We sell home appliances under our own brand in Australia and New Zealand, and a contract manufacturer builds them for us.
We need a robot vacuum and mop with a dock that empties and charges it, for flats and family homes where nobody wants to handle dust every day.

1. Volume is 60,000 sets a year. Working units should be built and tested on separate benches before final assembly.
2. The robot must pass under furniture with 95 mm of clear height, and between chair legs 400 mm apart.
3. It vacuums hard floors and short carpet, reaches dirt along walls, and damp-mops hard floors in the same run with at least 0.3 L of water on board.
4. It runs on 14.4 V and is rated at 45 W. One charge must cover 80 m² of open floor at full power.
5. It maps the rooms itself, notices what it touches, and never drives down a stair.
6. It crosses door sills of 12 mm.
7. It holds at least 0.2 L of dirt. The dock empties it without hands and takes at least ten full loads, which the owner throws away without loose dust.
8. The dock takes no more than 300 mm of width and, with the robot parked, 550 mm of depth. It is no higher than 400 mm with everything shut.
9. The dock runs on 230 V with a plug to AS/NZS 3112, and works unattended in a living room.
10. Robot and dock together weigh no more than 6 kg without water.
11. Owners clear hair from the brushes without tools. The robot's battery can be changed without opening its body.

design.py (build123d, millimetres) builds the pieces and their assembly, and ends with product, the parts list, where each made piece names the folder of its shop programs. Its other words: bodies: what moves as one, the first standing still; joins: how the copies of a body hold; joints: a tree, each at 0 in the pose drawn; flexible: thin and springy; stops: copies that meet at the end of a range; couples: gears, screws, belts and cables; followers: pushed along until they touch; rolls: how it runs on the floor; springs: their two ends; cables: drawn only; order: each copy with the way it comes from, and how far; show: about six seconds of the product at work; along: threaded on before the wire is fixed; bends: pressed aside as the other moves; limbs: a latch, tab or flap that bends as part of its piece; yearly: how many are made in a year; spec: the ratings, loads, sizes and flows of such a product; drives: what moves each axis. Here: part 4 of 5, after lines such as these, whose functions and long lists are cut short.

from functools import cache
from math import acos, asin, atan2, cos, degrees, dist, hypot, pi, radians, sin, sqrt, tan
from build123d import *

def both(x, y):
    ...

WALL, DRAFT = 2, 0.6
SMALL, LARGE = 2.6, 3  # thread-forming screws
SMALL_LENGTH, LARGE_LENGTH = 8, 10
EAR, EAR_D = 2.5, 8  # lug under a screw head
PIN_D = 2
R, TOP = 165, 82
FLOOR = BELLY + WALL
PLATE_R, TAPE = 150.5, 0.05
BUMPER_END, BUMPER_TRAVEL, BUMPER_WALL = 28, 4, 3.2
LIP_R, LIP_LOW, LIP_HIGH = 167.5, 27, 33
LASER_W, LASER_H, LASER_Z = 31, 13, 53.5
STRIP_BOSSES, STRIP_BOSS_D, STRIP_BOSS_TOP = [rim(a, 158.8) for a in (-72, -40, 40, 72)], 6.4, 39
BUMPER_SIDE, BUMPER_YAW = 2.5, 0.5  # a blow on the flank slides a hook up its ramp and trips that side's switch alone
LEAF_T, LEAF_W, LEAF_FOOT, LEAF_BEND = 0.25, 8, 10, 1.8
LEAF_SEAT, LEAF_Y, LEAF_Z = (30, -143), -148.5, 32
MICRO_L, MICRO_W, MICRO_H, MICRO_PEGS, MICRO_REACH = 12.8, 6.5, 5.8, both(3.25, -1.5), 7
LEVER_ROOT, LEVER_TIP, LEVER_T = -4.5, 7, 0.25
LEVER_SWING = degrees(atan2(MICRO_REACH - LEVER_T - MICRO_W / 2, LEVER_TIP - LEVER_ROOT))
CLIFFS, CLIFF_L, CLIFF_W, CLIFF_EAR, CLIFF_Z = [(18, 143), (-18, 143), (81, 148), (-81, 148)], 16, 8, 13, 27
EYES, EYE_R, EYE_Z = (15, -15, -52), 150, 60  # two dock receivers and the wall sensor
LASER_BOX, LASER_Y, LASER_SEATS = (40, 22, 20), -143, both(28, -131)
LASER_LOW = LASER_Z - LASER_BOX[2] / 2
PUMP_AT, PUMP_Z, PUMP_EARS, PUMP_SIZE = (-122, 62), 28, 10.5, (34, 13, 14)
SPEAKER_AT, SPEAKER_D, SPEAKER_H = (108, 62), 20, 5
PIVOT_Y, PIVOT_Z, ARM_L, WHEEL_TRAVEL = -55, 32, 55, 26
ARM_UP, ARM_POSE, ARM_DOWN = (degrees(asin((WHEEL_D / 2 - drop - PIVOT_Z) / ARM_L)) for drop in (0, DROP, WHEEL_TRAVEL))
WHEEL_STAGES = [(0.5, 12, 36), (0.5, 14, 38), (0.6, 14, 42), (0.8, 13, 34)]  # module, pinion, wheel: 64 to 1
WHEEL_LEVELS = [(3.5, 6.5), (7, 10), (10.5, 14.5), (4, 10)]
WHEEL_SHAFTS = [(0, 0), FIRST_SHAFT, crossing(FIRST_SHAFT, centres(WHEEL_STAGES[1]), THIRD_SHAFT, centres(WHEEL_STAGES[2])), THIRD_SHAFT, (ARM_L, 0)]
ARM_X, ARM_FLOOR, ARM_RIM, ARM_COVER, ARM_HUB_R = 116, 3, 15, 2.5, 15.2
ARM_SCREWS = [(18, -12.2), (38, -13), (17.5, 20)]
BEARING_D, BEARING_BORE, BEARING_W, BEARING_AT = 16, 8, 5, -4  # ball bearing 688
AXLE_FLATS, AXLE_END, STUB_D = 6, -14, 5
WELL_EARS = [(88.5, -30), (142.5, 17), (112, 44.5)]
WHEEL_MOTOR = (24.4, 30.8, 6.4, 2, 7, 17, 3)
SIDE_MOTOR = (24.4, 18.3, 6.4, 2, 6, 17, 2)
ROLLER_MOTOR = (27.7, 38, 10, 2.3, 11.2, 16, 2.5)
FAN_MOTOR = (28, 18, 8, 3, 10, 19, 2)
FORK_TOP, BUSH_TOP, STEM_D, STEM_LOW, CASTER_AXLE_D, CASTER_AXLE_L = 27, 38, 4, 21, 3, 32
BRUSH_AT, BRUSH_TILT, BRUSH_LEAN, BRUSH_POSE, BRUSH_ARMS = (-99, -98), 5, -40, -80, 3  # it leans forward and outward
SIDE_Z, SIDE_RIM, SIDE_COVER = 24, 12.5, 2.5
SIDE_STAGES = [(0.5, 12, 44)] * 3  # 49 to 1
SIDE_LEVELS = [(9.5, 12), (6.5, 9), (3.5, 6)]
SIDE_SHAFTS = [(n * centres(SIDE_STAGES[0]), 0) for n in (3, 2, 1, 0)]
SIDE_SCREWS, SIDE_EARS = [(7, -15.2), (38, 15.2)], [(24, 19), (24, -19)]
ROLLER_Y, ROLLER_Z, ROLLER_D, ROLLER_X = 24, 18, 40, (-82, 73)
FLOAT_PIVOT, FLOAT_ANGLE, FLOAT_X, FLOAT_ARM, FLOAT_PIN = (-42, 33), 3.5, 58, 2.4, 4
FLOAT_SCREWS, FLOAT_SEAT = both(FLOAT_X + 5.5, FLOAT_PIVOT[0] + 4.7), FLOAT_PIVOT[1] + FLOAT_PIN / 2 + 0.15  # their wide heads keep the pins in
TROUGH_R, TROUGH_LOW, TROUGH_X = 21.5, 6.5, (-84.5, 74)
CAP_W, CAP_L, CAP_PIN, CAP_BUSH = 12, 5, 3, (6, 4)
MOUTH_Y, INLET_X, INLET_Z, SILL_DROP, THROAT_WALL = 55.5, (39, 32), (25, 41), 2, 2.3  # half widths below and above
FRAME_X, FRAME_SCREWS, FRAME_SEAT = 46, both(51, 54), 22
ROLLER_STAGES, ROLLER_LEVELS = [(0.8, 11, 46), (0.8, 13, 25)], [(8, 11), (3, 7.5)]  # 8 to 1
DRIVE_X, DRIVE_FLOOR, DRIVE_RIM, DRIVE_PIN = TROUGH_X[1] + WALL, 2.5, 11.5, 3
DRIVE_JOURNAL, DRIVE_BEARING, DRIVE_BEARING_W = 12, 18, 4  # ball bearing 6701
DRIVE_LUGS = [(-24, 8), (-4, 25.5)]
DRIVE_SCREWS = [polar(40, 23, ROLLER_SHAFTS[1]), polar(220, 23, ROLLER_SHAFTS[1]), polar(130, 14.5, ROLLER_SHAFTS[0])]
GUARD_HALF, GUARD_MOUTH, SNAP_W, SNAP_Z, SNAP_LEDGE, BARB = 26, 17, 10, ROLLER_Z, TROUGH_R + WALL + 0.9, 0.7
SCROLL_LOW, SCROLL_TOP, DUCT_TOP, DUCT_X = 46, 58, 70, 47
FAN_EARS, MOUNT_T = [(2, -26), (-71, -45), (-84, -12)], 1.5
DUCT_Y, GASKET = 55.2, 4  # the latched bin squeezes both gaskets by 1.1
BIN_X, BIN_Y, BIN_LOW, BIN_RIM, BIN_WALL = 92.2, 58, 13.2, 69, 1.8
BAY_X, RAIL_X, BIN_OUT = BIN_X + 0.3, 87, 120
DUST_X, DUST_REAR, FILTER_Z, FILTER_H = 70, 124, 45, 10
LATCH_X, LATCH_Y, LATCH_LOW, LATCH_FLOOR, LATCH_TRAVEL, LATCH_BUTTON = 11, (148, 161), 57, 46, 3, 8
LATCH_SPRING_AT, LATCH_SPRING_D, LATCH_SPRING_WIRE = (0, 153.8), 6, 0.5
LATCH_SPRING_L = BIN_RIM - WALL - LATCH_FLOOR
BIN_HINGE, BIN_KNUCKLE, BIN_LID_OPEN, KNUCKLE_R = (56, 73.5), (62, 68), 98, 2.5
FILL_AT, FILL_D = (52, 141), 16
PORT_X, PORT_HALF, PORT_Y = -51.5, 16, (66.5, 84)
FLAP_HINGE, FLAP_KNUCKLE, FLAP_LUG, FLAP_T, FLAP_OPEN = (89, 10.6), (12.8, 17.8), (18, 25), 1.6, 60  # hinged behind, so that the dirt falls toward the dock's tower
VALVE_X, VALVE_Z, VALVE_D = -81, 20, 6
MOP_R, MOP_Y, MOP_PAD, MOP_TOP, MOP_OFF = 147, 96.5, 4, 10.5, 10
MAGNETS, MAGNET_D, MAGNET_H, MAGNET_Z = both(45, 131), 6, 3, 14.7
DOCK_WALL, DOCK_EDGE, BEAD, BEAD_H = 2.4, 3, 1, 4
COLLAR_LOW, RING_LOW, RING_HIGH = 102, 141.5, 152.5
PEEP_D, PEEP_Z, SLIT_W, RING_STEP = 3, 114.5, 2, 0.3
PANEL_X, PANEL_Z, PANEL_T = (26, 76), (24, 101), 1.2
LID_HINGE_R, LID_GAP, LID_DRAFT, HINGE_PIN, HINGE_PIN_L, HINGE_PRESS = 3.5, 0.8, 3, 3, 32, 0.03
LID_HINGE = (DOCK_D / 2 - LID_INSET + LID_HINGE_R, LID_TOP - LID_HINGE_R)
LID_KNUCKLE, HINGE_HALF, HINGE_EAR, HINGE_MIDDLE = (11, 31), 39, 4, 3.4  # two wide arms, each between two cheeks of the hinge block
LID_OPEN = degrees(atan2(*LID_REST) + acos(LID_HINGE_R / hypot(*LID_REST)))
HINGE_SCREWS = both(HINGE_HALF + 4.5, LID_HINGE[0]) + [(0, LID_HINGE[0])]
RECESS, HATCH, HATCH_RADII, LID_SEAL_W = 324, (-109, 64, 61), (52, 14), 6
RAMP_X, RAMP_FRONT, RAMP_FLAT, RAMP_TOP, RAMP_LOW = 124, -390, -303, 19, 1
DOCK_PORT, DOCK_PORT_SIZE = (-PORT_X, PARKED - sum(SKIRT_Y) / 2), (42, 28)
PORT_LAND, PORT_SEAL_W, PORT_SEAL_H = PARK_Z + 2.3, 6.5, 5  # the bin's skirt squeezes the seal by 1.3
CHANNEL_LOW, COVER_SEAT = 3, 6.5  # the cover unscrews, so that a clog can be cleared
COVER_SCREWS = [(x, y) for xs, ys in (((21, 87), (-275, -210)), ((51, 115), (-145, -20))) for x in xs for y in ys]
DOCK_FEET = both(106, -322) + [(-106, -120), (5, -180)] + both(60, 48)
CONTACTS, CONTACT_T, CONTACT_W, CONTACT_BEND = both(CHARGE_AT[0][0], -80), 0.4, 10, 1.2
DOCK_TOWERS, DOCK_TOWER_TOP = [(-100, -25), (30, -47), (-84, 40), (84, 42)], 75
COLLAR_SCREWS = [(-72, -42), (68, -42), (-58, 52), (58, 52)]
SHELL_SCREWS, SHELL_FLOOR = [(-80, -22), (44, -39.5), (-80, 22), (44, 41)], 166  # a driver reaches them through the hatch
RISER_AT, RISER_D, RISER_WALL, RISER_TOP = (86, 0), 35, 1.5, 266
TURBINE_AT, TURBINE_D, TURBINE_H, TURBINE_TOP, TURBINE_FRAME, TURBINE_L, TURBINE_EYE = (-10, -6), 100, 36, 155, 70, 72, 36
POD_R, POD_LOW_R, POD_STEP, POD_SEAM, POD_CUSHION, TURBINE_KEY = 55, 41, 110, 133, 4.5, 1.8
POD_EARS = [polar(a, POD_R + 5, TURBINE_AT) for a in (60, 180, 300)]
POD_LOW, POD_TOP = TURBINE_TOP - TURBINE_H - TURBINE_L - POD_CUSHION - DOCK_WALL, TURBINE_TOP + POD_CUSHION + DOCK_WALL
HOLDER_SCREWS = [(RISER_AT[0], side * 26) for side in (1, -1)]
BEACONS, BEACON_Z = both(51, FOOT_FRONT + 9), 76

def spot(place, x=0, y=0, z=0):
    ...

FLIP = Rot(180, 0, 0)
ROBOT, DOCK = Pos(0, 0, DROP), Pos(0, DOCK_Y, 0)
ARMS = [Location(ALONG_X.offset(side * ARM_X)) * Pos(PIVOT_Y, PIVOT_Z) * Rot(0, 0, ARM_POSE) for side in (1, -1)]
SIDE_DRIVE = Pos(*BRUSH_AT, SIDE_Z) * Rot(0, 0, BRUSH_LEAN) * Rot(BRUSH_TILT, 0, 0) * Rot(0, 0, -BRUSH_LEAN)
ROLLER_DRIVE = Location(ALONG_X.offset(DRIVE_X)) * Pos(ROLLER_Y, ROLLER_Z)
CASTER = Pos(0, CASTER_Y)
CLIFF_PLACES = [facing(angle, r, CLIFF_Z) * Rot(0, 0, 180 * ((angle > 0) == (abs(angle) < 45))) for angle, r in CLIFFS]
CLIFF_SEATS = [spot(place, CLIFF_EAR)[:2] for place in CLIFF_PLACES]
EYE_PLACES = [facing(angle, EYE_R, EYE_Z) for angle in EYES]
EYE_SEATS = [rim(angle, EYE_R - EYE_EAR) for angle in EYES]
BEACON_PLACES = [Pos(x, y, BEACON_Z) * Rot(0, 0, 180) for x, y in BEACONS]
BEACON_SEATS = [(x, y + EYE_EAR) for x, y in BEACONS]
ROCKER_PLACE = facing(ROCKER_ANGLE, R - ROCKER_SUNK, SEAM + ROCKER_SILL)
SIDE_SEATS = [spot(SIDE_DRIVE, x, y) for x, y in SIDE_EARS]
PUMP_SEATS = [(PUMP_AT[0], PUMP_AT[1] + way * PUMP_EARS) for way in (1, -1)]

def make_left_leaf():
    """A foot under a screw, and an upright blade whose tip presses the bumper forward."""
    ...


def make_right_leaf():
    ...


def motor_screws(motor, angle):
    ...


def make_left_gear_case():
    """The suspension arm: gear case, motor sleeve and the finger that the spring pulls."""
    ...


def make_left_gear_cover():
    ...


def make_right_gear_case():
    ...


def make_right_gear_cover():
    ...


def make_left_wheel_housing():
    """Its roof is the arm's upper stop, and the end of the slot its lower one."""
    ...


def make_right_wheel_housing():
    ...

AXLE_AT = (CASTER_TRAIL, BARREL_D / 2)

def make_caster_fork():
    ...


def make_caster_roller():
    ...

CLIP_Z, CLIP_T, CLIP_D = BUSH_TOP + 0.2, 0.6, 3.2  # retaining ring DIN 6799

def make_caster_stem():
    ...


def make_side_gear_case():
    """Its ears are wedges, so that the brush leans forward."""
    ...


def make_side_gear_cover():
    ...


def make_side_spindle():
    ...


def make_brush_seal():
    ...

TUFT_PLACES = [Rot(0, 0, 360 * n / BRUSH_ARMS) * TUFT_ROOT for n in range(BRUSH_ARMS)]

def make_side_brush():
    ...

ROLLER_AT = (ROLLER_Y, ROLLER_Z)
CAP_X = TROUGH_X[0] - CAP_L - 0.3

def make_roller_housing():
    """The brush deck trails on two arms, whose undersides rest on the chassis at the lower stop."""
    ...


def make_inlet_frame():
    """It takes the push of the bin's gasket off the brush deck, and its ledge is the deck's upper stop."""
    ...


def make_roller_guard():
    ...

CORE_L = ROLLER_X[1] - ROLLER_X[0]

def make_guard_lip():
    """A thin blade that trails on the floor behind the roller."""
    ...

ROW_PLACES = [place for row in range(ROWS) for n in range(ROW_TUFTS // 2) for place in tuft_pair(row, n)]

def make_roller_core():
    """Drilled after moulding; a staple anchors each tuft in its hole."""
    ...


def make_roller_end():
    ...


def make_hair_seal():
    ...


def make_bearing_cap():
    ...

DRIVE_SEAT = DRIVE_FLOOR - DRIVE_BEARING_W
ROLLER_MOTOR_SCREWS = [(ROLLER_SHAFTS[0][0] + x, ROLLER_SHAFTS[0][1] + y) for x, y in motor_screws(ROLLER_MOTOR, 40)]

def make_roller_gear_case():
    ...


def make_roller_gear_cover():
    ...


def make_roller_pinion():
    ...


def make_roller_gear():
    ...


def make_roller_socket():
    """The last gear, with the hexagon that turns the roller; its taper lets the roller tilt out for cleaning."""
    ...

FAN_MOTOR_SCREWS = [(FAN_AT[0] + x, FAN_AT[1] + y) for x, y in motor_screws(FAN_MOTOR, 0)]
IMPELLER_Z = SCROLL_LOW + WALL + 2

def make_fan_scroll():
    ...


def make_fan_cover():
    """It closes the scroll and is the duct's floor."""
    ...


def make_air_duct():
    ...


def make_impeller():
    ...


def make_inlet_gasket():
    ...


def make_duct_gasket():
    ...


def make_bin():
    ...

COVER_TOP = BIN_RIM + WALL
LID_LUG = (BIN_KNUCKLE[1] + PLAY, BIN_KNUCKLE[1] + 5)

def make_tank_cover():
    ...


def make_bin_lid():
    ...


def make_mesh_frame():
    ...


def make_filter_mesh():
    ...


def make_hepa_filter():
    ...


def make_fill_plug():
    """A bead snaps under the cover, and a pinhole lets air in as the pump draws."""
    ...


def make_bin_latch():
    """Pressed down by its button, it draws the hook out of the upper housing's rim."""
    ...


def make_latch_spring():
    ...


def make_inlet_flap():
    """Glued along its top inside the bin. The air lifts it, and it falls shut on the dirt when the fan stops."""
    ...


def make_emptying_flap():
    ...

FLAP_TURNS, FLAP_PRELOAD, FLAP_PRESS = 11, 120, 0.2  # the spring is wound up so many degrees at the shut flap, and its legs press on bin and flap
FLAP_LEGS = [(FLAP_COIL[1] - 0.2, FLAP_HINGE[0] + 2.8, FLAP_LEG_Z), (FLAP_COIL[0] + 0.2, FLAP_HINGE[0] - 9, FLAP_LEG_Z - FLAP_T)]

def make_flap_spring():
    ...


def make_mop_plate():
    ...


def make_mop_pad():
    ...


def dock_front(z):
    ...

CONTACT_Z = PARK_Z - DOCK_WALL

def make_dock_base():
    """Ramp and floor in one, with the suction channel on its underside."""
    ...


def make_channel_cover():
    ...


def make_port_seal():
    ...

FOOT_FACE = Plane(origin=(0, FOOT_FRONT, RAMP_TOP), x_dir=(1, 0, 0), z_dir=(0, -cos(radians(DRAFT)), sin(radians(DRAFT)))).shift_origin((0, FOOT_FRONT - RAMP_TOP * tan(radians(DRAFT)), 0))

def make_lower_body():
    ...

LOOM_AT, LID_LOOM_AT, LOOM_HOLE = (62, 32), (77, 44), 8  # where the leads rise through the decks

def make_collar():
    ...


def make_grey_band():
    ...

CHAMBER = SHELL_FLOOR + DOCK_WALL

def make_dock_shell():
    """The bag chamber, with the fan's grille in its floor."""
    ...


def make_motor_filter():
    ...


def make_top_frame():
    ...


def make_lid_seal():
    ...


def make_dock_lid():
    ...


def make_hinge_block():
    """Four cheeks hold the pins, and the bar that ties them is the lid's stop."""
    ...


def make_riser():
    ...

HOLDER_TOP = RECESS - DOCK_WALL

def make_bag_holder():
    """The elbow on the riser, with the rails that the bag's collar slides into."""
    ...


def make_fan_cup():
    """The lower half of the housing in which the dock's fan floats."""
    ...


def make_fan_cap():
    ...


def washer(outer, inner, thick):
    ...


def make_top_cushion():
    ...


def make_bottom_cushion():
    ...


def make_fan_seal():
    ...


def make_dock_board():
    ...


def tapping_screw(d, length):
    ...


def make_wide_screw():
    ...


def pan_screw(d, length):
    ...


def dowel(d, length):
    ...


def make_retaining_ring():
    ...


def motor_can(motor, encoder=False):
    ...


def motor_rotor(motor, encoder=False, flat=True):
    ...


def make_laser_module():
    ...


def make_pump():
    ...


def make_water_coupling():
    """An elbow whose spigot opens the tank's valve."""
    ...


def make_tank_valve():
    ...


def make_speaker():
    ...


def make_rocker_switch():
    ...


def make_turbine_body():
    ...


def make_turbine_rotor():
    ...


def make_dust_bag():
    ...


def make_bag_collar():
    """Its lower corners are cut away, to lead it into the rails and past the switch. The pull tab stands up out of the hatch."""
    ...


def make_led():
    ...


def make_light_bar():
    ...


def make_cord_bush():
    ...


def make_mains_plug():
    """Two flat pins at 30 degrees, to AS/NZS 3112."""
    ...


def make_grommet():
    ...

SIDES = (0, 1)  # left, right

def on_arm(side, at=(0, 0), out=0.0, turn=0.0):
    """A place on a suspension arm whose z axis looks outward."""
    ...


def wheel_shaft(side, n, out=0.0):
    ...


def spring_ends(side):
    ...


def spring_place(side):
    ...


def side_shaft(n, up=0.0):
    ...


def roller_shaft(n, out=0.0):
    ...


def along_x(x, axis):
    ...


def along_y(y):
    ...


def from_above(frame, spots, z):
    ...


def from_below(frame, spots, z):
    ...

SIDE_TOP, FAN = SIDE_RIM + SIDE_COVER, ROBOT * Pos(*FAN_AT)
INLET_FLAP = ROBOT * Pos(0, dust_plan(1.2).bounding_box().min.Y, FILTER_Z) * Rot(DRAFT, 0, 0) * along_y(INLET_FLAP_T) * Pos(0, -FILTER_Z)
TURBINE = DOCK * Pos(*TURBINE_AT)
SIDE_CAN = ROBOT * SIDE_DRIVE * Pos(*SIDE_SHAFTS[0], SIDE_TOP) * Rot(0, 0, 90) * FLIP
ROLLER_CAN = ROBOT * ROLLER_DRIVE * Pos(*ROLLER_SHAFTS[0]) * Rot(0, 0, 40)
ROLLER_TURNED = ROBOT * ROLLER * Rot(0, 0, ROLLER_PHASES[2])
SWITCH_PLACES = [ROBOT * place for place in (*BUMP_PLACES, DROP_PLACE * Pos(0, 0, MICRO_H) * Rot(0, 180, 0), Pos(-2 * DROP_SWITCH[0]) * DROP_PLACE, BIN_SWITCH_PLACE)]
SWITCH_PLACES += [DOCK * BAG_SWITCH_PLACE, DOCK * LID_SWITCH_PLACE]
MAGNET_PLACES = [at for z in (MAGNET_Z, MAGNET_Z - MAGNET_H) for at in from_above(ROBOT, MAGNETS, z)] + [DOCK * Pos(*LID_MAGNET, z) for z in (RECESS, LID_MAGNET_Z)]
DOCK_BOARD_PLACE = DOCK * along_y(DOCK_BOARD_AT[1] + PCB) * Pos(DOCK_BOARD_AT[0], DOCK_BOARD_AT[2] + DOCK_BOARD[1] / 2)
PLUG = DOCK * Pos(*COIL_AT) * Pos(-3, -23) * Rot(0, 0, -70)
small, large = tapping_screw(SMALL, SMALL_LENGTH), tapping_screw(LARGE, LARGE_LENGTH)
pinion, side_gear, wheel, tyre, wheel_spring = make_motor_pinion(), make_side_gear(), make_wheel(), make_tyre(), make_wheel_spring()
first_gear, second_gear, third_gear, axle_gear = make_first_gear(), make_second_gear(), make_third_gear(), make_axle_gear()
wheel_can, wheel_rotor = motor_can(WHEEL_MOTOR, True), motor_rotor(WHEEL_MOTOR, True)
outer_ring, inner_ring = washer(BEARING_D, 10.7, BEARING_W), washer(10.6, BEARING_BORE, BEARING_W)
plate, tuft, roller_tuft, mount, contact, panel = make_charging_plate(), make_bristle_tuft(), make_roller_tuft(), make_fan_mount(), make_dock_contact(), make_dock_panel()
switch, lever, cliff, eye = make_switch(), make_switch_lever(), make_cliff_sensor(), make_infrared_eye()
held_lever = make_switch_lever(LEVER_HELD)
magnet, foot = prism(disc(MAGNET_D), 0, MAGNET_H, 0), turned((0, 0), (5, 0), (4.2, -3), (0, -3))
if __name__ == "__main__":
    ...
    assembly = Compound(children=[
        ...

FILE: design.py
        *[at * small for at in from_below(ROBOT, STRIP_BOSSES, LIP_LOW - EAR)],  # Strip screw
        ROBOT * make_left_leaf(),  # Left bumper leaf-1
        ROBOT * make_right_leaf(),  # Right bumper leaf-1
        *[at * tapping_screw(SMALL, 6.5) for at in from_above(ROBOT, both(*LEAF_SEAT), LEAF_Z + LEAF_T)],  # Leaf screw
        *[at * switch for at in SWITCH_PLACES],  # Microswitch
        *[at * lever for at in SWITCH_PLACES[:4]],  # Switch lever
        *[at * held_lever for at in SWITCH_PLACES[4:]],  # Held switch lever
        ROBOT * make_laser_module(),  # Laser module-1
        *[at * small for at in from_above(ROBOT, LASER_SEATS, LASER_LOW + WALL)],  # Laser screw
        *[ROBOT * at * cliff for at in CLIFF_PLACES],  # Cliff sensor
        *[at * small for at in from_above(ROBOT, CLIFF_SEATS, CLIFF_Z + WALL)],  # Cliff screw
        *[ROBOT * at * eye for at in EYE_PLACES],  # Infrared eye
        *[at * small for at in from_below(ROBOT, EYE_SEATS, EYE_Z - WALL)],  # Eye screw
        ROBOT * Pos(*SPEAKER_AT, FLOOR) * make_speaker(),  # Speaker-1
        ROBOT * ROCKER_PLACE * make_rocker_switch(),  # Power switch-1
        ROBOT * Pos(*PUMP_AT, PUMP_Z) * make_pump(),  # Pump-1
        *[at * small for at in from_above(ROBOT, PUMP_SEATS, PUMP_Z + WALL)],  # Pump screw
        ROBOT * make_water_coupling(),  # Water coupling-1
        ROBOT * make_left_wheel_housing(),  # Left wheel housing-1
        ROBOT * make_right_wheel_housing(),  # Right wheel housing-1
        *[at * tapping_screw(LARGE, 9.5) for at in from_above(ROBOT, [(way * x, y) for way in (1, -1) for x, y in WELL_EARS], PIVOT_Z + EAR)],  # Module screw
        *[spring_place(s) * wheel_spring for s in SIDES],  # Wheel spring
        ROBOT * ARMS[0] * make_left_gear_case(),  # Left gear case-1
        ROBOT * ARMS[1] * make_right_gear_case(),  # Right gear case-1
        ROBOT * ARMS[0] * make_left_gear_cover(),  # Left gear cover-1
        ROBOT * ARMS[1] * make_right_gear_cover(),  # Right gear cover-1
        *[on_arm(s, at, ARM_RIM + ARM_COVER - 1.2) * small for s in SIDES for at in ARM_SCREWS],  # Gear cover screw
        *[on_arm(s, turn=180 * s - 45) * wheel_can for s in SIDES],  # Wheel motor
        *[wheel_shaft(s, 0) * wheel_rotor for s in SIDES],  # Wheel rotor
        *[on_arm(s, at, ARM_FLOOR) * pan_screw(WHEEL_MOTOR[6], 6) for s in SIDES for at in motor_screws(WHEEL_MOTOR, 135)],  # Wheel motor screw
        *[wheel_shaft(s, 0, WHEEL_LEVELS[0][0]) * pinion for s in SIDES],  # Motor pinion
        *[wheel_shaft(s, 1) * first_gear for s in SIDES],  # First gear
        *[wheel_shaft(s, 2) * second_gear for s in SIDES],  # Second gear
        *[wheel_shaft(s, 3) * third_gear for s in SIDES],  # Third gear
        *[wheel_shaft(s, 4) * axle_gear for s in SIDES],  # Axle gear
        *[wheel_shaft(s, n, 1) * dowel(PIN_D, 16) for s in SIDES for n in (1, 2, 3)],  # Gear pin
        *[wheel_shaft(s, 4, BEARING_AT) * outer_ring for s in SIDES],  # Bearing outer ring
        *[wheel_shaft(s, 4, BEARING_AT) * inner_ring for s in SIDES],  # Bearing inner ring
        *[wheel_shaft(s, 4) * wheel for s in SIDES],  # Wheel
        *[wheel_shaft(s, 4) * tyre for s in SIDES],  # Tyre
        *[wheel_shaft(s, 4, AXLE_END - WALL) * FLIP * large for s in SIDES],  # Wheel screw
        ROBOT * CASTER * make_caster_fork(),  # Caster fork-1
        ROBOT * CASTER * along_x(0, AXLE_AT) * make_caster_roller(),  # Caster roller-1
        ROBOT * CASTER * along_x(-CASTER_AXLE_L / 2, AXLE_AT) * dowel(CASTER_AXLE_D, CASTER_AXLE_L),  # Caster axle-1
        ROBOT * CASTER * make_caster_stem(),  # Caster stem-1
        ROBOT * CASTER * Pos(0, 0, CLIP_Z) * make_retaining_ring(),  # Retaining ring-1
        ROBOT * SIDE_DRIVE * make_side_gear_case(),  # Side gear case-1
        ROBOT * SIDE_DRIVE * make_side_gear_cover(),  # Side gear cover-1
        *[at * small for at in from_above(ROBOT * SIDE_DRIVE, SIDE_SCREWS, SIDE_TOP)],  # Side cover screw
        *[ROBOT * Pos(x, y, z + EAR) * small for x, y, z in SIDE_SEATS],  # Side drive screw
        SIDE_CAN * motor_can(SIDE_MOTOR),  # Side motor-1
        side_shaft(0, SIDE_TOP) * FLIP * motor_rotor(SIDE_MOTOR),  # Side rotor-1
        *[at * pan_screw(SIDE_MOTOR[6], 5) for at in from_below(ROBOT * SIDE_DRIVE * Pos(*SIDE_SHAFTS[0]), motor_screws(SIDE_MOTOR, 90), SIDE_RIM)],  # Side motor screw
        side_shaft(0, SIDE_LEVELS[0][1] - 3) * pinion,  # Motor pinion-3
        *[side_shaft(n, SIDE_LEVELS[n][1] - SIDE_LEVELS[2][1]) * side_gear for n in (1, 2)],  # Side gear
        *[side_shaft(n, 1.6) * dowel(PIN_D, 12) for n in (1, 2)],  # Side gear pin
        side_shaft(3) * make_side_spindle(),  # Side spindle-1
        ROBOT * SIDE_DRIVE * Pos(0, 0, -1.5) * make_brush_seal(),  # Brush seal-1
        side_shaft(3) * make_side_brush(),  # Side brush-1
        *[side_shaft(3) * at * tuft for at in TUFT_PLACES],  # Bristle tuft
        ROBOT * make_roller_housing(),  # Roller housing-1
        *[at * make_wide_screw() for at in from_above(ROBOT, FLOAT_SCREWS, FLOAT_SEAT)],  # Pivot screw
        ROBOT * make_inlet_frame(),  # Inlet frame-1
        *[at * small for at in from_above(ROBOT, FRAME_SCREWS, FRAME_SEAT + EAR)],  # Inlet frame screw
        ROBOT * make_roller_guard(),  # Roller guard-1
        ROBOT * Pos(sum(ROLLER_X) / 2, ROLLER_Y + GUARD_MOUTH + 0.2, TROUGH_LOW - WALL) * make_guard_lip(),  # Guard lip-1
        ROLLER_TURNED * make_roller_core(),  # Roller core-1
        *[ROLLER_TURNED * at * roller_tuft for at in ROW_PLACES],  # Roller tuft
        ROLLER_TURNED * make_roller_end(),  # Roller end-1
        ROLLER_TURNED * Pos(0, 0, -CORE_L / 2 - 6.3) * dowel(CAP_PIN, 12),  # Roller pin-1
        ROBOT * along_x(ROLLER_X[0] - 2.7, ROLLER_AT) * make_hair_seal(),  # Hair seal-1
        ROBOT * along_x(CAP_X + 0.1, ROLLER_AT) * make_bearing_cap(),  # Bearing cap-1
        ROBOT * along_x(CAP_X + 0.1 + CAP_L - CAP_BUSH[1], ROLLER_AT) * washer(CAP_BUSH[0], CAP_PIN + 0.04, CAP_BUSH[1]),  # Roller bush-1
        roller_shaft(2, DRIVE_SEAT) * washer(DRIVE_BEARING, 14, DRIVE_BEARING_W),  # Roller bearing outer ring-1
        roller_shaft(2, DRIVE_SEAT) * washer(13.9, DRIVE_JOURNAL, DRIVE_BEARING_W),  # Roller bearing inner ring-1
        ROBOT * ROLLER_DRIVE * make_roller_gear_case(),  # Roller gear case-1
        *[at * small for at in from_above(ROBOT * ROLLER_DRIVE, DRIVE_LUGS, DRIVE_FLOOR)],  # Roller case screw
        ROBOT * ROLLER_DRIVE * make_roller_gear_cover(),  # Roller gear cover-1
        *[at * small for at in from_above(ROBOT * ROLLER_DRIVE, DRIVE_SCREWS, DRIVE_RIM + WALL)],  # Roller cover screw
        ROLLER_CAN * motor_can(ROLLER_MOTOR),  # Roller motor-1
        roller_shaft(0) * motor_rotor(ROLLER_MOTOR),  # Roller rotor-1
        *[at * pan_screw(ROLLER_MOTOR[6], 6) for at in from_above(ROBOT * ROLLER_DRIVE, ROLLER_MOTOR_SCREWS, DRIVE_FLOOR)],  # Roller motor screw
        roller_shaft(0, ROLLER_LEVELS[0][0]) * make_roller_pinion(),  # Roller pinion-1
        roller_shaft(1) * make_roller_gear(),  # Roller gear-1
        roller_shaft(1, 1) * dowel(DRIVE_PIN, 12),  # Roller gear pin-1
        roller_shaft(2) * make_roller_socket(),  # Roller socket-1
        ROBOT * along_y(MOUTH_Y + GASKET) * make_inlet_gasket(),  # Inlet gasket-1
        ROBOT * make_fan_scroll(),  # Fan scroll-1
        ROBOT * make_fan_cover(),  # Fan cover-1
        ROBOT * make_air_duct(),  # Air duct-1
        ROBOT * along_y(DUCT_Y + GASKET) * make_duct_gasket(),  # Duct gasket-1
        FAN * Pos(0, 0, SCROLL_LOW) * motor_can(FAN_MOTOR),  # Fan motor-1
        FAN * Pos(0, 0, SCROLL_LOW) * motor_rotor(FAN_MOTOR, flat=False),  # Fan rotor-1
        *[at * pan_screw(FAN_MOTOR[6], 5) for at in from_above(ROBOT, FAN_MOTOR_SCREWS, SCROLL_LOW + WALL)],  # Fan motor screw
        FAN * Pos(0, 0, IMPELLER_Z) * make_impeller(),  # Impeller-1
        *[at * mount for at in from_above(ROBOT, FAN_EARS, SCROLL_LOW - MOUNT_T)],  # Fan mount
        *[at * tapping_screw(SMALL, 9.5) for at in from_above(ROBOT, FAN_EARS, SCROLL_LOW + WALL)],  # Fan screw
        ROBOT * make_bin(),  # Bin-1
        ROBOT * make_tank_cover(),  # Tank cover-1
        ROBOT * make_bin_lid(),  # Bin lid-1
        *[ROBOT * along_x(x, BIN_HINGE) * dowel(PIN_D, 10) for x in (LID_LUG[1] - 10, -LID_LUG[1])],  # Bin lid pin
        ROBOT * make_mesh_frame(),  # Mesh frame-1
        ROBOT * make_filter_mesh(),  # Filter mesh-1
        ROBOT * make_hepa_filter(),  # HEPA filter-1
        ROBOT * Pos(*FILL_AT, COVER_TOP) * make_fill_plug(),  # Fill plug-1
        ROBOT * Pos(VALVE_X, BIN_Y, VALVE_Z) * Rot(-90, 0, 0) * make_tank_valve(),  # Tank valve-1
        ROBOT * make_bin_latch(),  # Bin latch-1
        ROBOT * Pos(*LATCH_SPRING_AT, LATCH_FLOOR) * make_latch_spring(),  # Latch spring-1
        INLET_FLAP * make_inlet_flap(),  # Inlet flap-1
        ROBOT * make_emptying_flap(),  # Emptying flap-1
        ROBOT * make_flap_spring(),  # Flap spring-1
        *[ROBOT * along_x(PORT_X + x, FLAP_HINGE) * dowel(PIN_D, 20) for x in (FLAP_LUG[1] - 20, -FLAP_LUG[1])],  # Flap pin
        ROBOT * make_mop_plate(),  # Mop plate-1
        ROBOT * make_mop_pad(),  # Mop pad-1
        *[at * magnet for at in MAGNET_PLACES],  # Magnet
        DOCK * make_dock_base(),  # Dock base-1
        DOCK * make_channel_cover(),  # Channel cover-1
        *[at * small for at in from_below(DOCK, COVER_SCREWS, COVER_SEAT - EAR)],  # Channel screw
        *[at * foot for at in from_above(DOCK, DOCK_FEET, CHANNEL_LOW)],  # Foot
        DOCK * Pos(*DOCK_PORT, PORT_LAND) * make_port_seal(),  # Port seal-1
        *[at * contact for at in from_above(DOCK, CONTACTS, CONTACT_Z)],  # Dock contact
        *[at * small for at in from_below(DOCK, CONTACTS, CONTACT_Z - CONTACT_T)],  # Contact screw
        DOCK_BOARD_PLACE * make_dock_board(),  # Dock board-1
        DOCK * make_lower_body(),  # Lower body-1
        *[at * large for at in from_below(DOCK, DOCK_TOWERS, DOCK_TOWER_TOP - EAR)],  # Base screw
        *[DOCK * Location(FOOT_FACE) * Pos(x, z, TAPE - PANEL_T) * panel for x, z in both(sum(PANEL_X) / 2, sum(PANEL_Z) / 2)],  # Dock panel
        *[DOCK * at * eye for at in BEACON_PLACES],  # Beacon
        *[at * small for at in from_below(DOCK, BEACON_SEATS, BEACON_Z - WALL)],  # Beacon screw
        DOCK * make_cord_bush(),  # Cord bush-1
        PLUG * make_mains_plug(),  # Mains plug-1
        DOCK * make_collar(),  # Collar-1
        *[at * large for at in from_above(DOCK, COLLAR_SCREWS, COLLAR_LOW + DOCK_WALL)],  # Collar screw
        DOCK * along_y(dock_front(PEEP_Z) + DOCK_WALL + 1.03) * Pos(0, PEEP_Z) * make_led(),  # Homing lamp-1
        DOCK * make_grey_band(),  # Grey band-1
        DOCK * make_light_bar(),  # Status light-1
        TURBINE * make_fan_cup(),  # Fan cup-1
        TURBINE * make_fan_cap(),  # Fan cap-1
        *[at * tapping_screw(LARGE, 13) for at in from_above(DOCK, POD_EARS, POD_SEAM + EAR)],  # Fan cap screw
        TURBINE * Pos(0, 0, TURBINE_TOP) * make_turbine_body(),  # Suction motor-1
        TURBINE * Pos(0, 0, TURBINE_TOP) * make_turbine_rotor(),  # Suction rotor-1
        TURBINE * Pos(0, 0, POD_TOP - DOCK_WALL - 5) * make_top_cushion(),  # Top cushion-1
        TURBINE * Pos(0, 0, POD_LOW + DOCK_WALL) * make_bottom_cushion(),  # Bottom cushion-1
        TURBINE * Pos(0, 0, POD_TOP) * make_fan_seal(),  # Fan seal-1
        DOCK * make_dock_shell(),  # Dock shell-1
        *[at * large for at in from_above(DOCK, SHELL_SCREWS, CHAMBER)],  # Shell screw
        *[DOCK * at * make_grommet() for at in (Pos(*LOOM_AT, SHELL_FLOOR), Pos(*LID_LOOM_AT, HOLDER_TOP))],  # Grommet
        TURBINE * Pos(0, 0, CHAMBER) * make_motor_filter(),  # Motor filter-1
        DOCK * Pos(*RISER_AT, RAMP_TOP) * make_riser(),  # Riser-1
        DOCK * make_top_frame(),  # Top frame-1
        DOCK * make_bag_holder(),  # Bag holder-1
        *[at * small for at in from_above(DOCK, HOLDER_SCREWS, RECESS)],  # Holder screw
        DOCK * make_dust_bag(),  # Dust bag-1
        DOCK * make_bag_collar(),  # Bag collar-1
        DOCK * Pos(0, 0, RECESS) * make_lid_seal(),  # Lid seal-1
        DOCK * make_dock_lid(),  # Dock lid-1
        DOCK * make_hinge_block(),  # Hinge block-1
        *[DOCK * along_x(x, LID_HINGE) * dowel(HINGE_PIN, HINGE_PIN_L) for x in (HINGE_HALF - HINGE_PIN_L, -HINGE_HALF)],  # Hinge pin
        *[at * tapping_screw(LARGE, 13) for at in from_above(DOCK, HINGE_SCREWS, LID_HINGE[1])],  # Hinge screw
    ])


# The product


def each(piece, first, last=None):
    """The copies of a piece: so many, or from one number to another."""
    return [f"{piece}-{n}" for n in (range(first, last + 1) if last else range(1, first + 1))]


def ones(*pieces, n=1):
    return [f"{piece}-{n}" for piece in pieces]


def way(place, x=0, y=0, z=1):
    return tuple(round(a - b, 6) for a, b in zip(spot(place, x, y, z), spot(place)))


def put(copies, coming=None, travel=30, **more):
    copies = [copies] if isinstance(copies, str) else copies
    return {"put": copies, **({"from": coming, "travel": travel} if coming else {}), **more}


def group(name, steps, coming, travel):
    return [{"group": name, "steps": steps}, put(f"@{name}", coming, travel)]


def hinge(name, on, place, **more):
    return {"name": name, "type": "hinge", "on": on, "moves": name, "at": spot(place), "axis": way(place), **more}


def train(joints, pinions, wheels, stages):
    """The couples of a gear train whose joints are listed from the motor on."""
    return [{"follows": joints[n], "drive": joints[n + 1], "ratio": -count / small, "between": [pinions[n], wheels[n]]} for n, (_, small, count) in enumerate(stages)]


def bought(name, grams, finish="black plastic", material="ABS", **more):
    return {"bought": name, "grams": grams, "finish": finish, "material": material, **more}

def motor_pair(piece, rotor, name, motor, grams):
    threads = [{"male": False, "d": motor[6], "pitch": {2: 0.4, 2.5: 0.45, 3: 0.5}[motor[6]], "from": [x, y, 0], "to": [x, y, -4]} for x, y in motor_screws(motor, 0)]
    return {piece: bought(name, grams[0], "zinc steel", "steel", threads=threads), rotor: bought(name, grams[1], "steel", "steel")}


UP, DOWN, LEFT, RIGHT, FRONT, REAR = (0, 0, 1), (0, 0, -1), (1, 0, 0), (-1, 0, 0), (0, -1, 0), (0, 1, 0)
BLACK, GLOSS, GREY, WHITE = "#272727 plastic", "#050505 gloss plastic", "#5a5c5b plastic", "#e8e6df plastic"
HANDS, RUN = ("Left", "Right"), 300
GEARS = ("First gear", "Second gear", "Third gear")

MADE = {  # material, finish: pieces
    ("PC-ABS V0", BLACK): ("Chassis", "Battery door", "Fan scroll", "Fan cover", "Fan cup", "Fan cap"),
    ("ABS", BLACK): ("Upper housing", "Bumper", "Bumper strip", "Left wheel housing", "Right wheel housing", "Left gear case", "Right gear case", "Roller housing", "Inlet frame", "Bearing cap",
                     "Mesh frame", "Emptying flap", "Channel cover"),
    ("ABS V0", BLACK): ("Dock base", "Collar", "Dock shell", "Top frame", "Bag holder"),
    ("ABS V0", "#484a49 plastic"): ("Lower body",),
    ("ABS", "#a8a8a8 paint"): ("Top plate",),
    ("ABS V0", "#a8a8a8 paint"): ("Dock lid",),
    ("ABS V0", "#6b6d6c paint"): ("Grey band",),
    ("ABS", "#a8a8a8 plastic"): ("Wheel",),
    ("ABS", GREY): ("Air duct", "Roller guard", "Roller core", "Bin latch", "Mop plate"),
    ("PC", GLOSS): ("Bumper band", "Dock panel"),
    ("PC", "#707070 gloss plastic"): ("Button island",),
    ("PC", "#303234 plastic"): ("Bin", "Tank cover", "Bin lid"),
    ("acetal (POM)", WHITE): ("Motor pinion", *GEARS, "Axle gear", "Side gear", "Side spindle", "Roller pinion", "Roller gear", "Roller socket", "Roller end"),
    ("acetal (POM)", BLACK): ("Left gear cover", "Right gear cover", "Side gear cover", "Roller gear cover", "Caster fork"),
    ("PA6", BLACK): ("Caster roller", "Side gear case", "Roller gear case"),
    ("PA6-GF30", WHITE): ("Impeller",),
    ("PA6-GF30", BLACK): ("Hinge block",),
    ("TPE", "black rubber"): ("Tyre", "Side brush"),
    ("silicone", "#c4c4c4 rubber"): ("Keypad", "Fill plug"),
    ("rubber EPDM", "black rubber"): ("Guard lip", "Inlet flap", "Fan mount", "Top cushion", "Bottom cushion"),
    ("foam", "dark grey foam"): ("Battery pad", "Inlet gasket", "Duct gasket", "Port seal", "Fan seal", "Lid seal", "Motor filter"),
    ("felt", "grey felt"): ("Brush seal", "Hair seal", "Mop pad"),
    ("fabric", "white fabric"): ("Filter mesh",),
    ("brass C260", "nickel"): ("Charging plate",),
    ("phosphor bronze", "nickel"): ("Dock contact",),
    ("stainless spring steel 301", "stainless steel"): ("Left bumper leaf", "Right bumper leaf"),
    ("stainless steel 304", "stainless steel"): ("Latch spring",),
    ("spring steel", "steel"): ("Wheel spring",),
    ("cold-heading steel C10C", "zinc steel"): ("Caster stem",),
    ("mild steel S235", "zinc steel"): ("Nose weight",),
    ("PVC", "grey plastic"): ("Riser",),
    ("FR4", "green"): ("Main board", "Button board", "Dock board"),
}
LEAVES = ("Left bumper leaf", "Right bumper leaf", "Dock contact")
STANDARD = {
    f"TAPPING {SMALL}x{SMALL_LENGTH}": ("Board screw", "Door screw", "Strip screw", "Laser screw", "Cliff screw", "Eye screw", "Pump screw", "Gear cover screw", "Side cover screw", "Side drive screw",
                                        "Inlet frame screw", "Roller case screw", "Roller cover screw", "Channel screw", "Contact screw", "Beacon screw", "Holder screw"),
    f"TAPPING {SMALL}x6.5": ("Button board screw", "Leaf screw"), f"TAPPING {SMALL}x9.5": ("Fan screw",),
    f"TAPPING {LARGE}x{LARGE_LENGTH}": ("Housing screw", "Wheel screw", "Base screw", "Collar screw", "Shell screw"),
    f"TAPPING {LARGE}x9.5": ("Module screw",), f"TAPPING {LARGE}x13": ("Fan cap screw", "Hinge screw"), f"TAPPING {LARGE}x22": ("Weight screw",),
    # The motor screws come with a locking patch on the thread
    "ISO7045 M3x6": ("Wheel motor screw",), "ISO7045 M2.5x6": ("Roller motor screw",), "ISO7045 M2x5": ("Side motor screw", "Fan motor screw"),
    "ISO2338 2x16": ("Gear pin",), "ISO2338 2x20": ("Flap pin",), "ISO2338 2x12": ("Side gear pin",), "ISO2338 2x10": ("Bin lid pin",),
    "ISO2338 3x12": ("Roller gear pin",),
    "BEARING 688": ("Bearing outer ring", "Bearing inner ring"), "DIN6799 3.2": ("Retaining ring",), "MAGNET 6x3": ("Magnet",), "FOOT 10x3": ("Foot",),
}
MICROSWITCH, SUCTION = "subminiature lever microswitch 30 V 0.5 A", "universal vacuum motor 230 V 900 W with thermal cut-out"
BAG_NAME, EYE_NAME = "nonwoven dust bag 3 L with card collar, whose pull tab shuts the inlet", "infrared emitter and receiver module 38 kHz 5 V"
UNITS = {
    **motor_pair("Wheel motor", "Wheel rotor", "DC motor 370 12 V 5 W with Hall encoder", WHEEL_MOTOR, (38, 17)),
    **motor_pair("Side motor", "Side rotor", "DC motor 310 12 V 1.5 W", SIDE_MOTOR, (19, 9)),
    **motor_pair("Roller motor", "Roller rotor", "DC motor 385 12 V 12 W", ROLLER_MOTOR, (48, 24)),
    **motor_pair("Fan motor", "Fan rotor", "brushless fan motor 14.4 V 28 W with driver and knurled shaft, clockwise seen from the shaft end", FAN_MOTOR, (34, 14)),
    "Suction motor": bought(SUCTION, 720, "zinc steel", "steel"), "Suction rotor": bought(SUCTION, 280, "aluminium", "steel"),
    "Battery": bought("lithium-ion pack 4S 18650 14.4 V 2.6 Ah 10 A with protection board, thermistor and socket", 195, "blue plastic", "PVC"),
    "Microswitch": bought(MICROSWITCH, 0.7),
    **{name: bought(MICROSWITCH, 0.1, "stainless steel", "stainless spring steel 301", flexible=True) for name in ("Switch lever", "Held switch lever")},
    "Laser module": bought("fixed line laser range sensor class 1 5 V 0.8 W", 18, GLOSS),
    "Cliff sensor": bought("infrared cliff sensor module 5 V", 2.5), "Infrared eye": bought(EYE_NAME, 2), "Beacon": bought(EYE_NAME, 2),
    "Speaker": bought("speaker 20 mm 8 ohm 1 W", 3), "Power switch": bought("snap-in rocker switch KCD1 10 A", 4, material="PA6"),
    "Pump": bought("micro diaphragm water pump 5 V 1 W", 14, WHITE), "Water coupling": bought("hose elbow 3 mm with spigot", 0.4, WHITE),
    "Tank valve": bought("silicone duckbill valve 6 mm", 0.2, "white rubber", "silicone"),
    "Bristle tuft": bought("tuft of nylon bristles 0.2 mm", 0.3, "#111111 plastic", "nylon bristle"),
    "Roller tuft": bought("tuft of nylon bristles 0.15 mm, folded over a wire staple", 0.1, "#c9c9c9 plastic", "nylon bristle"),
    **{f"Roller bearing {ring} ring": bought("sealed ball bearing 6701-2RS, 12 x 18 x 4", grams, "steel", "steel") for ring, grams in (("outer", 2), ("inner", 1))},
    "Roller bush": bought("oiled sintered bronze bush 3 x 6 x 4", 0.6, "bronze", "sintered bronze"), "Roller pin": bought("half-knurled pin 3 x 12, hardened steel", 0.7, "steel", "steel"),
    "Pivot screw": bought("washer-head screw for plastics 3 x 8, head 10", 1, "zinc steel", "steel", threads=[{"male": True, "d": LARGE, "pitch": -1.35, "from": [0, 0, 0], "to": [0, 0, -SMALL_LENGTH]}]),
    "HEPA filter": bought("pleated HEPA filter H11 in a foam frame", 16, "white paper", "paper"),
    "Flap spring": bought(f"torsion spring 0.3 x 2.9, stainless, {FLAP_TURNS} turns, free {FLAP_PRELOAD} degrees past its fitted angle", 0.05, "stainless steel", "stainless steel 304", flexible=True),
    "Dust bag": bought(BAG_NAME, 22, "white fabric", "fabric"), "Bag collar": bought(BAG_NAME, 4, "white card", "card"),
    "Homing lamp": bought("infrared LED 3 mm 940 nm", 0.1, GLOSS, "epoxy"), "Status light": bought("LED light bar 2 x 10 mm 5 V", 0.3, GLOSS, "epoxy"),
    "Hinge pin": bought("knurled hinge pin 3 x 32, steel", 1.8, "steel", "steel"), "Caster axle": bought("knurled hinge pin 3 x 32, steel", 1.8, "steel", "steel"),
    "Cord bush": bought("strain relief bush for 6.5 mm cord", 2, "black rubber", "PVC"), "Grommet": bought("split rubber grommet 8 mm", 0.3, "black rubber", "rubber EPDM"),
    "Mains plug": bought("mains plug AS/NZS 3112 250 V 7.5 A, two pins", 25, material="PVC"),
}

# Bodies and joints

WHEEL_JOINTS = [[f"{hand.lower()} {name}" for name in ("rotor", "first gear", "second gear", "third gear", "wheel")] for hand in HANDS]
SIDE_JOINTS, ROLLER_JOINTS = ["side rotor", "side first gear", "side second gear", "side brush"], ["roller rotor", "roller gear", "roller"]
BODIES = {
    "frame": ["Chassis-1"],
    "bumper": [*ones("Bumper", "Bumper band", "Bumper strip"), *each("Strip screw", 4)],
    "caster": ones("Caster fork", "Caster axle", "Caster stem", "Retaining ring"), "caster roller": ["Caster roller-1"],
    "side rotor": ["Side rotor-1", "Motor pinion-3"], "side first gear": ["Side gear-1"], "side second gear": ["Side gear-2"],
    "side brush": [*ones("Side spindle", "Side brush"), *each("Bristle tuft", BRUSH_ARMS)],
    "roller rotor": ones("Roller rotor", "Roller pinion"), "roller gear": ["Roller gear-1"],
    "brush deck": [*ones("Roller housing", "Roller guard", "Guard lip", "Bearing cap", "Roller bush", "Hair seal", "Roller gear case", "Roller gear cover", "Roller gear pin", "Roller motor",
                         "Roller bearing outer ring"), *each("Roller case screw", 2), *each("Roller cover screw", 3), *each("Roller motor screw", 2)],
    "roller": [*ones("Roller socket", "Roller bearing inner ring", "Roller core", "Roller end", "Roller pin"), *each("Roller tuft", len(ROW_PLACES))],
    "fan": ones("Fan rotor", "Impeller"),
    "bin": [*ones("Bin", "Tank cover", "Mesh frame", "Filter mesh", "HEPA filter", "Fill plug", "Tank valve", "Inlet flap", "Latch spring", "Flap spring"), *each("Bin lid pin", 2), *each("Flap pin", 2), *each("Magnet", 2)],
    "latch": ["Bin latch-1"], "bin lid": ["Bin lid-1"], "flap": ["Emptying flap-1"],
    "mop": [*ones("Mop plate", "Mop pad"), *each("Magnet", 3, 4)],
    "dock lid": ["Dock lid-1", "Magnet-6"], "dock fan": ["Suction rotor-1"],
}
JOINTS = [
    {"name": "bumper", "type": "turn-slide", "on": "frame", "moves": "bumper", "at": spot(ROBOT, 0, -R, LASER_Z), "axis": REAR, "about": UP, "holds_by": "load",
     "range": {"slide": [0, BUMPER_TRAVEL], "turn": [-BUMPER_YAW, BUMPER_YAW]}, "after": {"bumper.slide": BUMPER_TRAVEL / 2}},
    hinge("caster", "frame", ROBOT * CASTER * Pos(0, 0, BUSH_TOP - 5)), hinge("caster roller", "caster", ROBOT * CASTER * along_x(0, AXLE_AT)),
    *(hinge(name, "frame", side_shaft(n, SIDE_RIM / 2)) for n, name in enumerate(SIDE_JOINTS)),
    hinge("brush deck", "frame", ROBOT * along_x(0, FLOAT_PIVOT), range=[0, FLOAT_ANGLE], holds_by="load"),
    *(hinge(name, "brush deck", roller_shaft(n, DRIVE_RIM / 2)) for n, name in enumerate(ROLLER_JOINTS)),
    hinge("fan", "frame", FAN * Pos(0, 0, SCROLL_LOW)),
    {"name": "bin", "type": "slide", "on": "frame", "moves": "bin", "at": spot(ROBOT, 0, DUST_REAR, FILTER_Z), "axis": REAR, "range": [0, BIN_OUT], "comes_out": True, "after": {"latch": LATCH_TRAVEL, "mop": MOP_OFF}},
    {"name": "latch", "type": "slide", "on": "bin", "moves": "latch", "at": spot(ROBOT, *LATCH_SPRING_AT, LATCH_LOW), "axis": DOWN, "range": [0, LATCH_TRAVEL]},
    {"name": "mop", "type": "slide", "on": "bin", "moves": "mop", "at": spot(ROBOT, 0, MAGNETS[0][1], MAGNET_Z), "axis": DOWN, "range": [0, MOP_OFF], "comes_out": True, "holds_by": ["Magnet-1", "Magnet-3"]},
    hinge("bin lid", "bin", ROBOT * along_x(0, BIN_HINGE), range=[0, BIN_LID_OPEN], holds_by="hand", after={"latch": LATCH_TRAVEL, "mop": MOP_OFF, "bin": BIN_OUT}),
    hinge("flap", "bin", ROBOT * along_x(PORT_X, FLAP_HINGE), range=[0, FLAP_OPEN], holds_by="load"),
    {"name": "dock", "type": "slide", "on": "frame", "moves": "dock", "at": spot(DOCK), "axis": REAR, "range": [0, RUN], "loose": True},
    hinge("dock lid", "dock", DOCK * along_x(0, LID_HINGE), range=[-LID_OPEN, 0], holds_by=["Magnet-5", "Magnet-6"]),
    hinge("dock fan", "dock", TURBINE * Pos(0, 0, TURBINE_TOP - TURBINE_H)),
]
STOPS = [
    *({"joint": "bumper.slide", "at": at, "between": ["Bumper strip-1", "Chassis-1"]} for at in (0, BUMPER_TRAVEL)),
    {"joint": "brush deck", "at": 0, "between": ["Roller housing-1", "Chassis-1"]}, {"joint": "brush deck", "at": FLOAT_ANGLE, "between": ["Roller housing-1", "Inlet frame-1"]},
    {"joint": "latch", "at": 0, "between": ["Bin latch-1", "Tank cover-1"]}, {"joint": "latch", "at": LATCH_TRAVEL, "between": ["Bin latch-1", "Bin-1"]},
    {"joint": "bin lid", "at": BIN_LID_OPEN, "between": ["Bin lid-1", "Tank cover-1"]}, {"joint": "flap", "at": FLAP_OPEN, "between": ["Emptying flap-1", "Bin-1"]},
    {"joint": "dock lid", "at": -LID_OPEN, "between": ["Dock lid-1", "Hinge block-1"]},
]
COUPLES = [*train(SIDE_JOINTS, ["Motor pinion-3", "Side gear-1", "Side gear-2"], ["Side gear-1", "Side gear-2", "Side spindle-1"], SIDE_STAGES),
           *train(ROLLER_JOINTS, ones("Roller pinion", "Roller gear"), ones("Roller gear", "Roller socket"), ROLLER_STAGES)]
SPRINGS = [
    {"copy": "Latch spring-1", "from": ["bin", spot(ROBOT, *LATCH_SPRING_AT, LATCH_FLOOR)], "to": ["latch", spot(ROBOT, *LATCH_SPRING_AT, LATCH_FLOOR + LATCH_SPRING_L)]},
    {"copy": "Flap spring-1", "from": ["bin", spot(ROBOT, *FLAP_LEGS[0])], "to": ["flap", spot(ROBOT, *FLAP_LEGS[1])]},
]
DRIVES = [
    {"joint": "side brush", "by": ["Side motor-1", "Side rotor-1"], "rated": 0.04, "peak": 0.15, "speed": 960},
    {"joint": "roller", "by": ["Roller motor-1", "Roller rotor-1"], "rated": 0.06, "peak": 0.25, "speed": 7200},
    {"joint": "fan", "by": ["Fan motor-1", "Fan rotor-1"], "rated": 0.008, "peak": 0.016, "speed": 150000},
    {"joint": "dock fan", "by": ["Suction motor-1", "Suction rotor-1"], "rated": 0.17, "peak": 0.5, "speed": 192000},
]
# The mop pad hangs on hook-and-loop tape and peels off for washing
JOINS = [[f"{a}-1", f"{b}-1", how] for a, b, how in (
    ("Top plate", "Upper housing", "glue"), ("Button island", "Upper housing", "glue"), ("Battery pad", "Chassis", "glue"), ("Speaker", "Chassis", "glue"),
    ("Power switch", "Upper housing", "snap"), ("Water coupling", "Chassis", "glue"), ("Bumper band", "Bumper", "weld"),
    ("Caster axle", "Caster fork", "press"), ("Caster stem", "Caster fork", "press"), ("Retaining ring", "Caster stem", "snap"), ("Brush seal", "Side gear case", "glue"), ("Side brush", "Side spindle", "snap"),
    ("Roller guard", "Roller housing", "snap"), ("Guard lip", "Roller guard", "glue"), ("Roller end", "Roller core", "press"), ("Roller pinion", "Roller rotor", "press"), ("Inlet gasket", "Inlet frame", "glue"),
    ("Roller pin", "Roller end", "press"), ("Roller bush", "Bearing cap", "press"), ("Hair seal", "Bearing cap", "glue"), ("Roller bearing outer ring", "Roller gear case", "press"),
    ("Roller bearing inner ring", "Roller socket", "press"), ("Inlet flap", "Bin", "glue"),
    ("Impeller", "Fan rotor", "press"), ("Fan cover", "Fan scroll", "weld"), ("Air duct", "Fan cover", "weld"), ("Duct gasket", "Air duct", "glue"),
    ("Tank cover", "Bin", "weld"), ("HEPA filter", "Bin", "press"), ("Filter mesh", "Mesh frame", "glue"), ("Fill plug", "Tank cover", "snap"), ("Tank valve", "Bin", "snap"), ("Mop pad", "Mop plate", "glue"),
    ("Port seal", "Dock base", "glue"), ("Riser", "Dock base", "glue"), ("Homing lamp", "Collar", "glue"), ("Status light", "Grey band", "glue"),
    ("Fan seal", "Fan cap", "glue"), ("Top cushion", "Fan cap", "glue"), ("Bag collar", "Bag holder", "rests"), ("Grommet", "Dock shell", "snap"), ("Top frame", "Dock shell", "weld"), ("Lid seal", "Top frame", "glue"))]
JOINS += [[copy, host, how] for copies, host, how in (
    (each("Charging plate", 2), "Chassis-1", "snap"), ([*each("Microswitch", 2), "Microswitch-5"], "Chassis-1", "glue"), (["Microswitch-6"], "Bag holder-1", "glue"), (["Microswitch-7"], "Top frame-1", "glue"), (["Grommet-2"], "Top frame-1", "snap"),
    (["Motor pinion-3"], "Side rotor-1", "press"), (each("Bristle tuft", BRUSH_ARMS), "Side brush-1", "overmould"), (each("Roller tuft", len(ROW_PLACES)), "Roller core-1", "press"),
    (each("Bin lid pin", 2), "Tank cover-1", "glue"), (each("Flap pin", 2), "Bin-1", "glue"), (each("Magnet", 2), "Bin-1", "glue"), (each("Magnet", 3, 4), "Mop plate-1", "glue"),
    (["Magnet-5"], "Top frame-1", "glue"), (["Magnet-6"], "Dock lid-1", "glue"),
    (each("Foot", len(DOCK_FEET)), "Dock base-1", "glue"), (each("Dock panel", 2), "Lower body-1", "glue"), (each("Hinge pin", 2), "Hinge block-1", "press")) for copy in copies]
BENDS = [["Left bumper leaf-1", "Bumper-1"], ["Right bumper leaf-1", "Bumper-1"], *([tuft, "Tyre-2"] for tuft in each("Bristle tuft", BRUSH_ARMS)),  # a hanging wheel comes within the bristles' reach
         ["Held switch lever-1", "Bin-1"], ["Held switch lever-2", "Bag collar-1"], ["Held switch lever-3", "Dock lid-1"]]
# Tyres and side brush are moulded over their inserts
WHEEL_STEPS, FOLLOWERS = [], []
for s, hand in enumerate(HANDS):
    n, arm, joints, out, inward = s + 1, f"{hand.lower()} arm", WHEEL_JOINTS[s], (LEFT, RIGHT)[s], (RIGHT, LEFT)[s]
    case, cover, housing = ones(f"{hand} gear case", f"{hand} gear cover", f"{hand} wheel housing")
    pins, cover_screws, motor_screw_pair = each("Gear pin", 3 * s + 1, 3 * n), each("Gear cover screw", 3 * s + 1, 3 * n), each("Wheel motor screw", 2 * s + 1, 2 * n)
    gears, (finger, anchor) = ones(*GEARS, n=n), spring_ends(s)
    BODIES[arm] = [case, cover, *pins, *cover_screws, *motor_screw_pair, *ones("Wheel motor", "Bearing outer ring", n=n)]
    BODIES.update(zip(joints, [ones("Wheel rotor", "Motor pinion", n=n), *([gear] for gear in gears), ones("Axle gear", "Bearing inner ring", "Wheel", "Tyre", "Wheel screw", n=n)]))
    JOINTS += [hinge(arm, "frame", ROBOT * ARMS[s], range=[ARM_DOWN - ARM_POSE, ARM_UP - ARM_POSE], lifted=True),
               *(hinge(name, arm, ROBOT * ARMS[s] * Pos(*at, out[0] * ARM_RIM / 2)) for name, at in zip(joints, WHEEL_SHAFTS))]
    STOPS += [{"joint": arm, "at": angle - ARM_POSE, "between": [case, housing]} for angle in (ARM_DOWN, ARM_UP)]
    COUPLES += train(joints, [f"Motor pinion-{n}", *gears], [*gears, f"Axle gear-{n}"], WHEEL_STAGES)
    SPRINGS.append({"copy": f"Wheel spring-{n}", "from": [arm, tuple(finger)], "to": ["frame", tuple(anchor)]})
    DRIVES.append({"joint": joints[4], "by": ones("Wheel motor", "Wheel rotor", n=n), "rated": 0.2, "peak": 0.6, "speed": 490})
    JOINS += [[f"Motor pinion-{n}", f"Wheel rotor-{n}", "press"], [f"Bearing outer ring-{n}", case, "press"], [f"Tyre-{n}", f"Wheel-{n}", "overmould"], [f"Microswitch-{n + 2}", housing, "glue"]]
    BENDS.append([f"Switch lever-{n + 2}", case])
    feeler = f"{hand.lower()} bumper switch"
    BODIES[feeler] = [f"Switch lever-{n}"]
    JOINTS.append(hinge(feeler, "frame", SWITCH_PLACES[s] * Pos(LEVER_ROOT, MICRO_W / 2, MICRO_H / 2) * FLIP, range=[0, LEVER_SWING]))
    FOLLOWERS.append({"joint": feeler, "between": [f"Switch lever-{n}", "Bumper-1"], "toward": -1})
    WHEEL_STEPS += [
        *group(arm, [put(case), put(ones("Bearing outer ring", "Bearing inner ring", n=n), out), put(ones("Wheel motor", "Wheel rotor", n=n), inward, 45), put(motor_screw_pair, out),
                     put(f"Motor pinion-{n}", out), put(pins, out), put(f"Axle gear-{n}", out, 45), *(put(gear, out) for gear in gears), put(cover, out), put(cover_screws, out),
                     *group(joints[4], [put(f"Wheel-{n}"), put(f"Tyre-{n}", in_place="poured")], inward, 45), put(f"Wheel screw-{n}", inward)], UP, 90),
        put(housing, UP, 70), put(each("Module screw", 3 * s + 1, 3 * n), UP, 50), put(f"Wheel spring-{n}", UP), put(ones("Microswitch", "Switch lever", n=n + 2), UP)]

# Order of assembly

LEAN = way(SIDE_DRIVE)
UNDER = way(SIDE_DRIVE, z=-1)
CASTER_STEPS = [put("Caster fork-1"), put("Caster roller-1", DOWN), put("Caster axle-1", LEFT, 45), put("Caster stem-1", UP)]
SIDE_STEPS = [
    put("Side gear case-1"), put("Brush seal-1", UNDER), put(each("Side gear pin", 2), LEAN), put("Side spindle-1", LEAN), put("Side gear-2", LEAN), put("Side gear-1", LEAN),
    *group("side motor", [put("Side gear cover-1"), put(ones("Side motor", "Side rotor"), LEAN), put(each("Side motor screw", 2), UNDER), put("Motor pinion-3", UNDER)], LEAN, 30),
    put(each("Side cover screw", 2), LEAN)]
TUFTING = [put(f"Roller tuft-{n}", way(ROLLER_TURNED * place), 15) for n, place in enumerate(ROW_PLACES, 1)]
ROLLER_STEPS = [
    put("Roller housing-1"),
    *group("roller", [put("Roller core-1"), *TUFTING, put("Roller end-1", RIGHT), put("Roller pin-1", RIGHT),
                      *group("bearing cap", [put("Bearing cap-1"), put("Roller bush-1", LEFT), put("Hair seal-1", LEFT)], RIGHT, 30)], DOWN, 50),
    *group("roller motor", [put("Roller gear case-1"), put(ones("Roller bearing outer ring", "Roller bearing inner ring"), LEFT), put(ones("Roller motor", "Roller rotor"), RIGHT),
                            put(each("Roller motor screw", 2), LEFT), put("Roller pinion-1", LEFT)], LEFT, 60),
    put(each("Roller case screw", 2), LEFT), put("Roller gear pin-1", LEFT), put("Roller socket-1", LEFT), put("Roller gear-1", LEFT), put("Roller gear cover-1", LEFT), put(each("Roller cover screw", 3), LEFT)]
FAN_STEPS = [put("Fan scroll-1"), put(ones("Fan motor", "Fan rotor"), DOWN), put(each("Fan motor screw", 2), UP), put("Impeller-1", UP), put("Fan cover-1", UP), put("Air duct-1", UP), put("Duct gasket-1", REAR)]
COVER_STEPS = [put("Upper housing-1"), put("Keypad-1", DOWN), put("Button board-1", DOWN), put(each("Button board screw", 2), DOWN), put(each("Infrared eye", 3), DOWN, 40), put(each("Eye screw", 3), DOWN, 40)]
BIN_STEPS = [
    put("Bin-1"), put(each("Magnet", 2), DOWN), put("Tank valve-1", FRONT), put("Inlet flap-1", path=[(0, 10, 0), (0, 0, 60)]), put("Emptying flap-1", DOWN), put("Flap spring-1", DOWN), put("Flap pin-1", LEFT), put("Flap pin-2", RIGHT),
    put("Latch spring-1", UP), put("Bin latch-1", UP), put("Tank cover-1", UP), *group("mesh", [put("Mesh frame-1"), put("Filter mesh-1", UP)], UP, 40), put("HEPA filter-1", UP, 40),
    put("Bin lid-1", UP), put("Bin lid pin-1", LEFT), put("Bin lid pin-2", RIGHT), put("Fill plug-1", UP)]
LID_STEPS = [put("Hinge block-1"), put("Dock lid-1", UP), put("Magnet-6", DOWN), put("Hinge pin-1", LEFT), put("Hinge pin-2", RIGHT)]
TOP_STEPS = [
    put("Top frame-1"), put("Lid seal-1", UP), put("Magnet-5", UP), put(["Microswitch-7", "Held switch lever-3"], UP), put("Grommet-2", UP),
    *group("bag holder", [put("Bag holder-1"), put(["Microswitch-6", "Held switch lever-2"], UP)], DOWN, 30), put(each("Holder screw", 2), UP)]
TOWER_STEPS = [
    put("Lower body-1"), put(each("Dock panel", 2), FRONT), put(each("Beacon", 2), DOWN, 70), put(each("Beacon screw", 2), DOWN, 70),
    *group("collar", [put("Collar-1"), put("Homing lamp-1", REAR, 10)], UP, 30), put(each("Collar screw", 4), UP, 60),
    put("Fan cup-1", UP, 130), put("Bottom cushion-1", UP, 130), put(ones("Suction motor", "Suction rotor"), UP, 130),
    *group("fan cap", [put("Fan cap-1"), put("Top cushion-1", DOWN), put("Fan seal-1", UP)], UP, 45), put(each("Fan cap screw", 3), UP, 50),
    *group("band", [put("Grey band-1"), put("Status light-1", REAR, 15)], UP, 40), put("Dock shell-1", UP, 40), put(each("Shell screw", 4), UP, 180),
    put("Grommet-1", UP, 180), put("Motor filter-1", UP, 180), *group("top", TOP_STEPS, UP, 90)]
# The tower is built first, with its leads hanging out of the bottom. They are plugged into the board while it is held 110 above the base.
DOCK_STEPS = [
    put("Dock base-1"), put("Channel cover-1", DOWN), put(each("Channel screw", len(COVER_SCREWS)), DOWN), put(each("Foot", len(DOCK_FEET)), DOWN), put("Port seal-1", UP),
    put(each("Dock contact", 2), DOWN), put(each("Contact screw", 2), DOWN), put("Dock board-1", UP, 50), put("Riser-1", UP), put("Cord bush-1", UP), put("Mains plug-1", REAR),
    *group("tower", TOWER_STEPS, UP, 260), put(each("Base screw", 4), DOWN, 90),
    put(ones("Dust bag", "Bag collar"), UP, 170), *group("lid", LID_STEPS, UP, 30), put(each("Hinge screw", len(HINGE_SCREWS)), UP)]
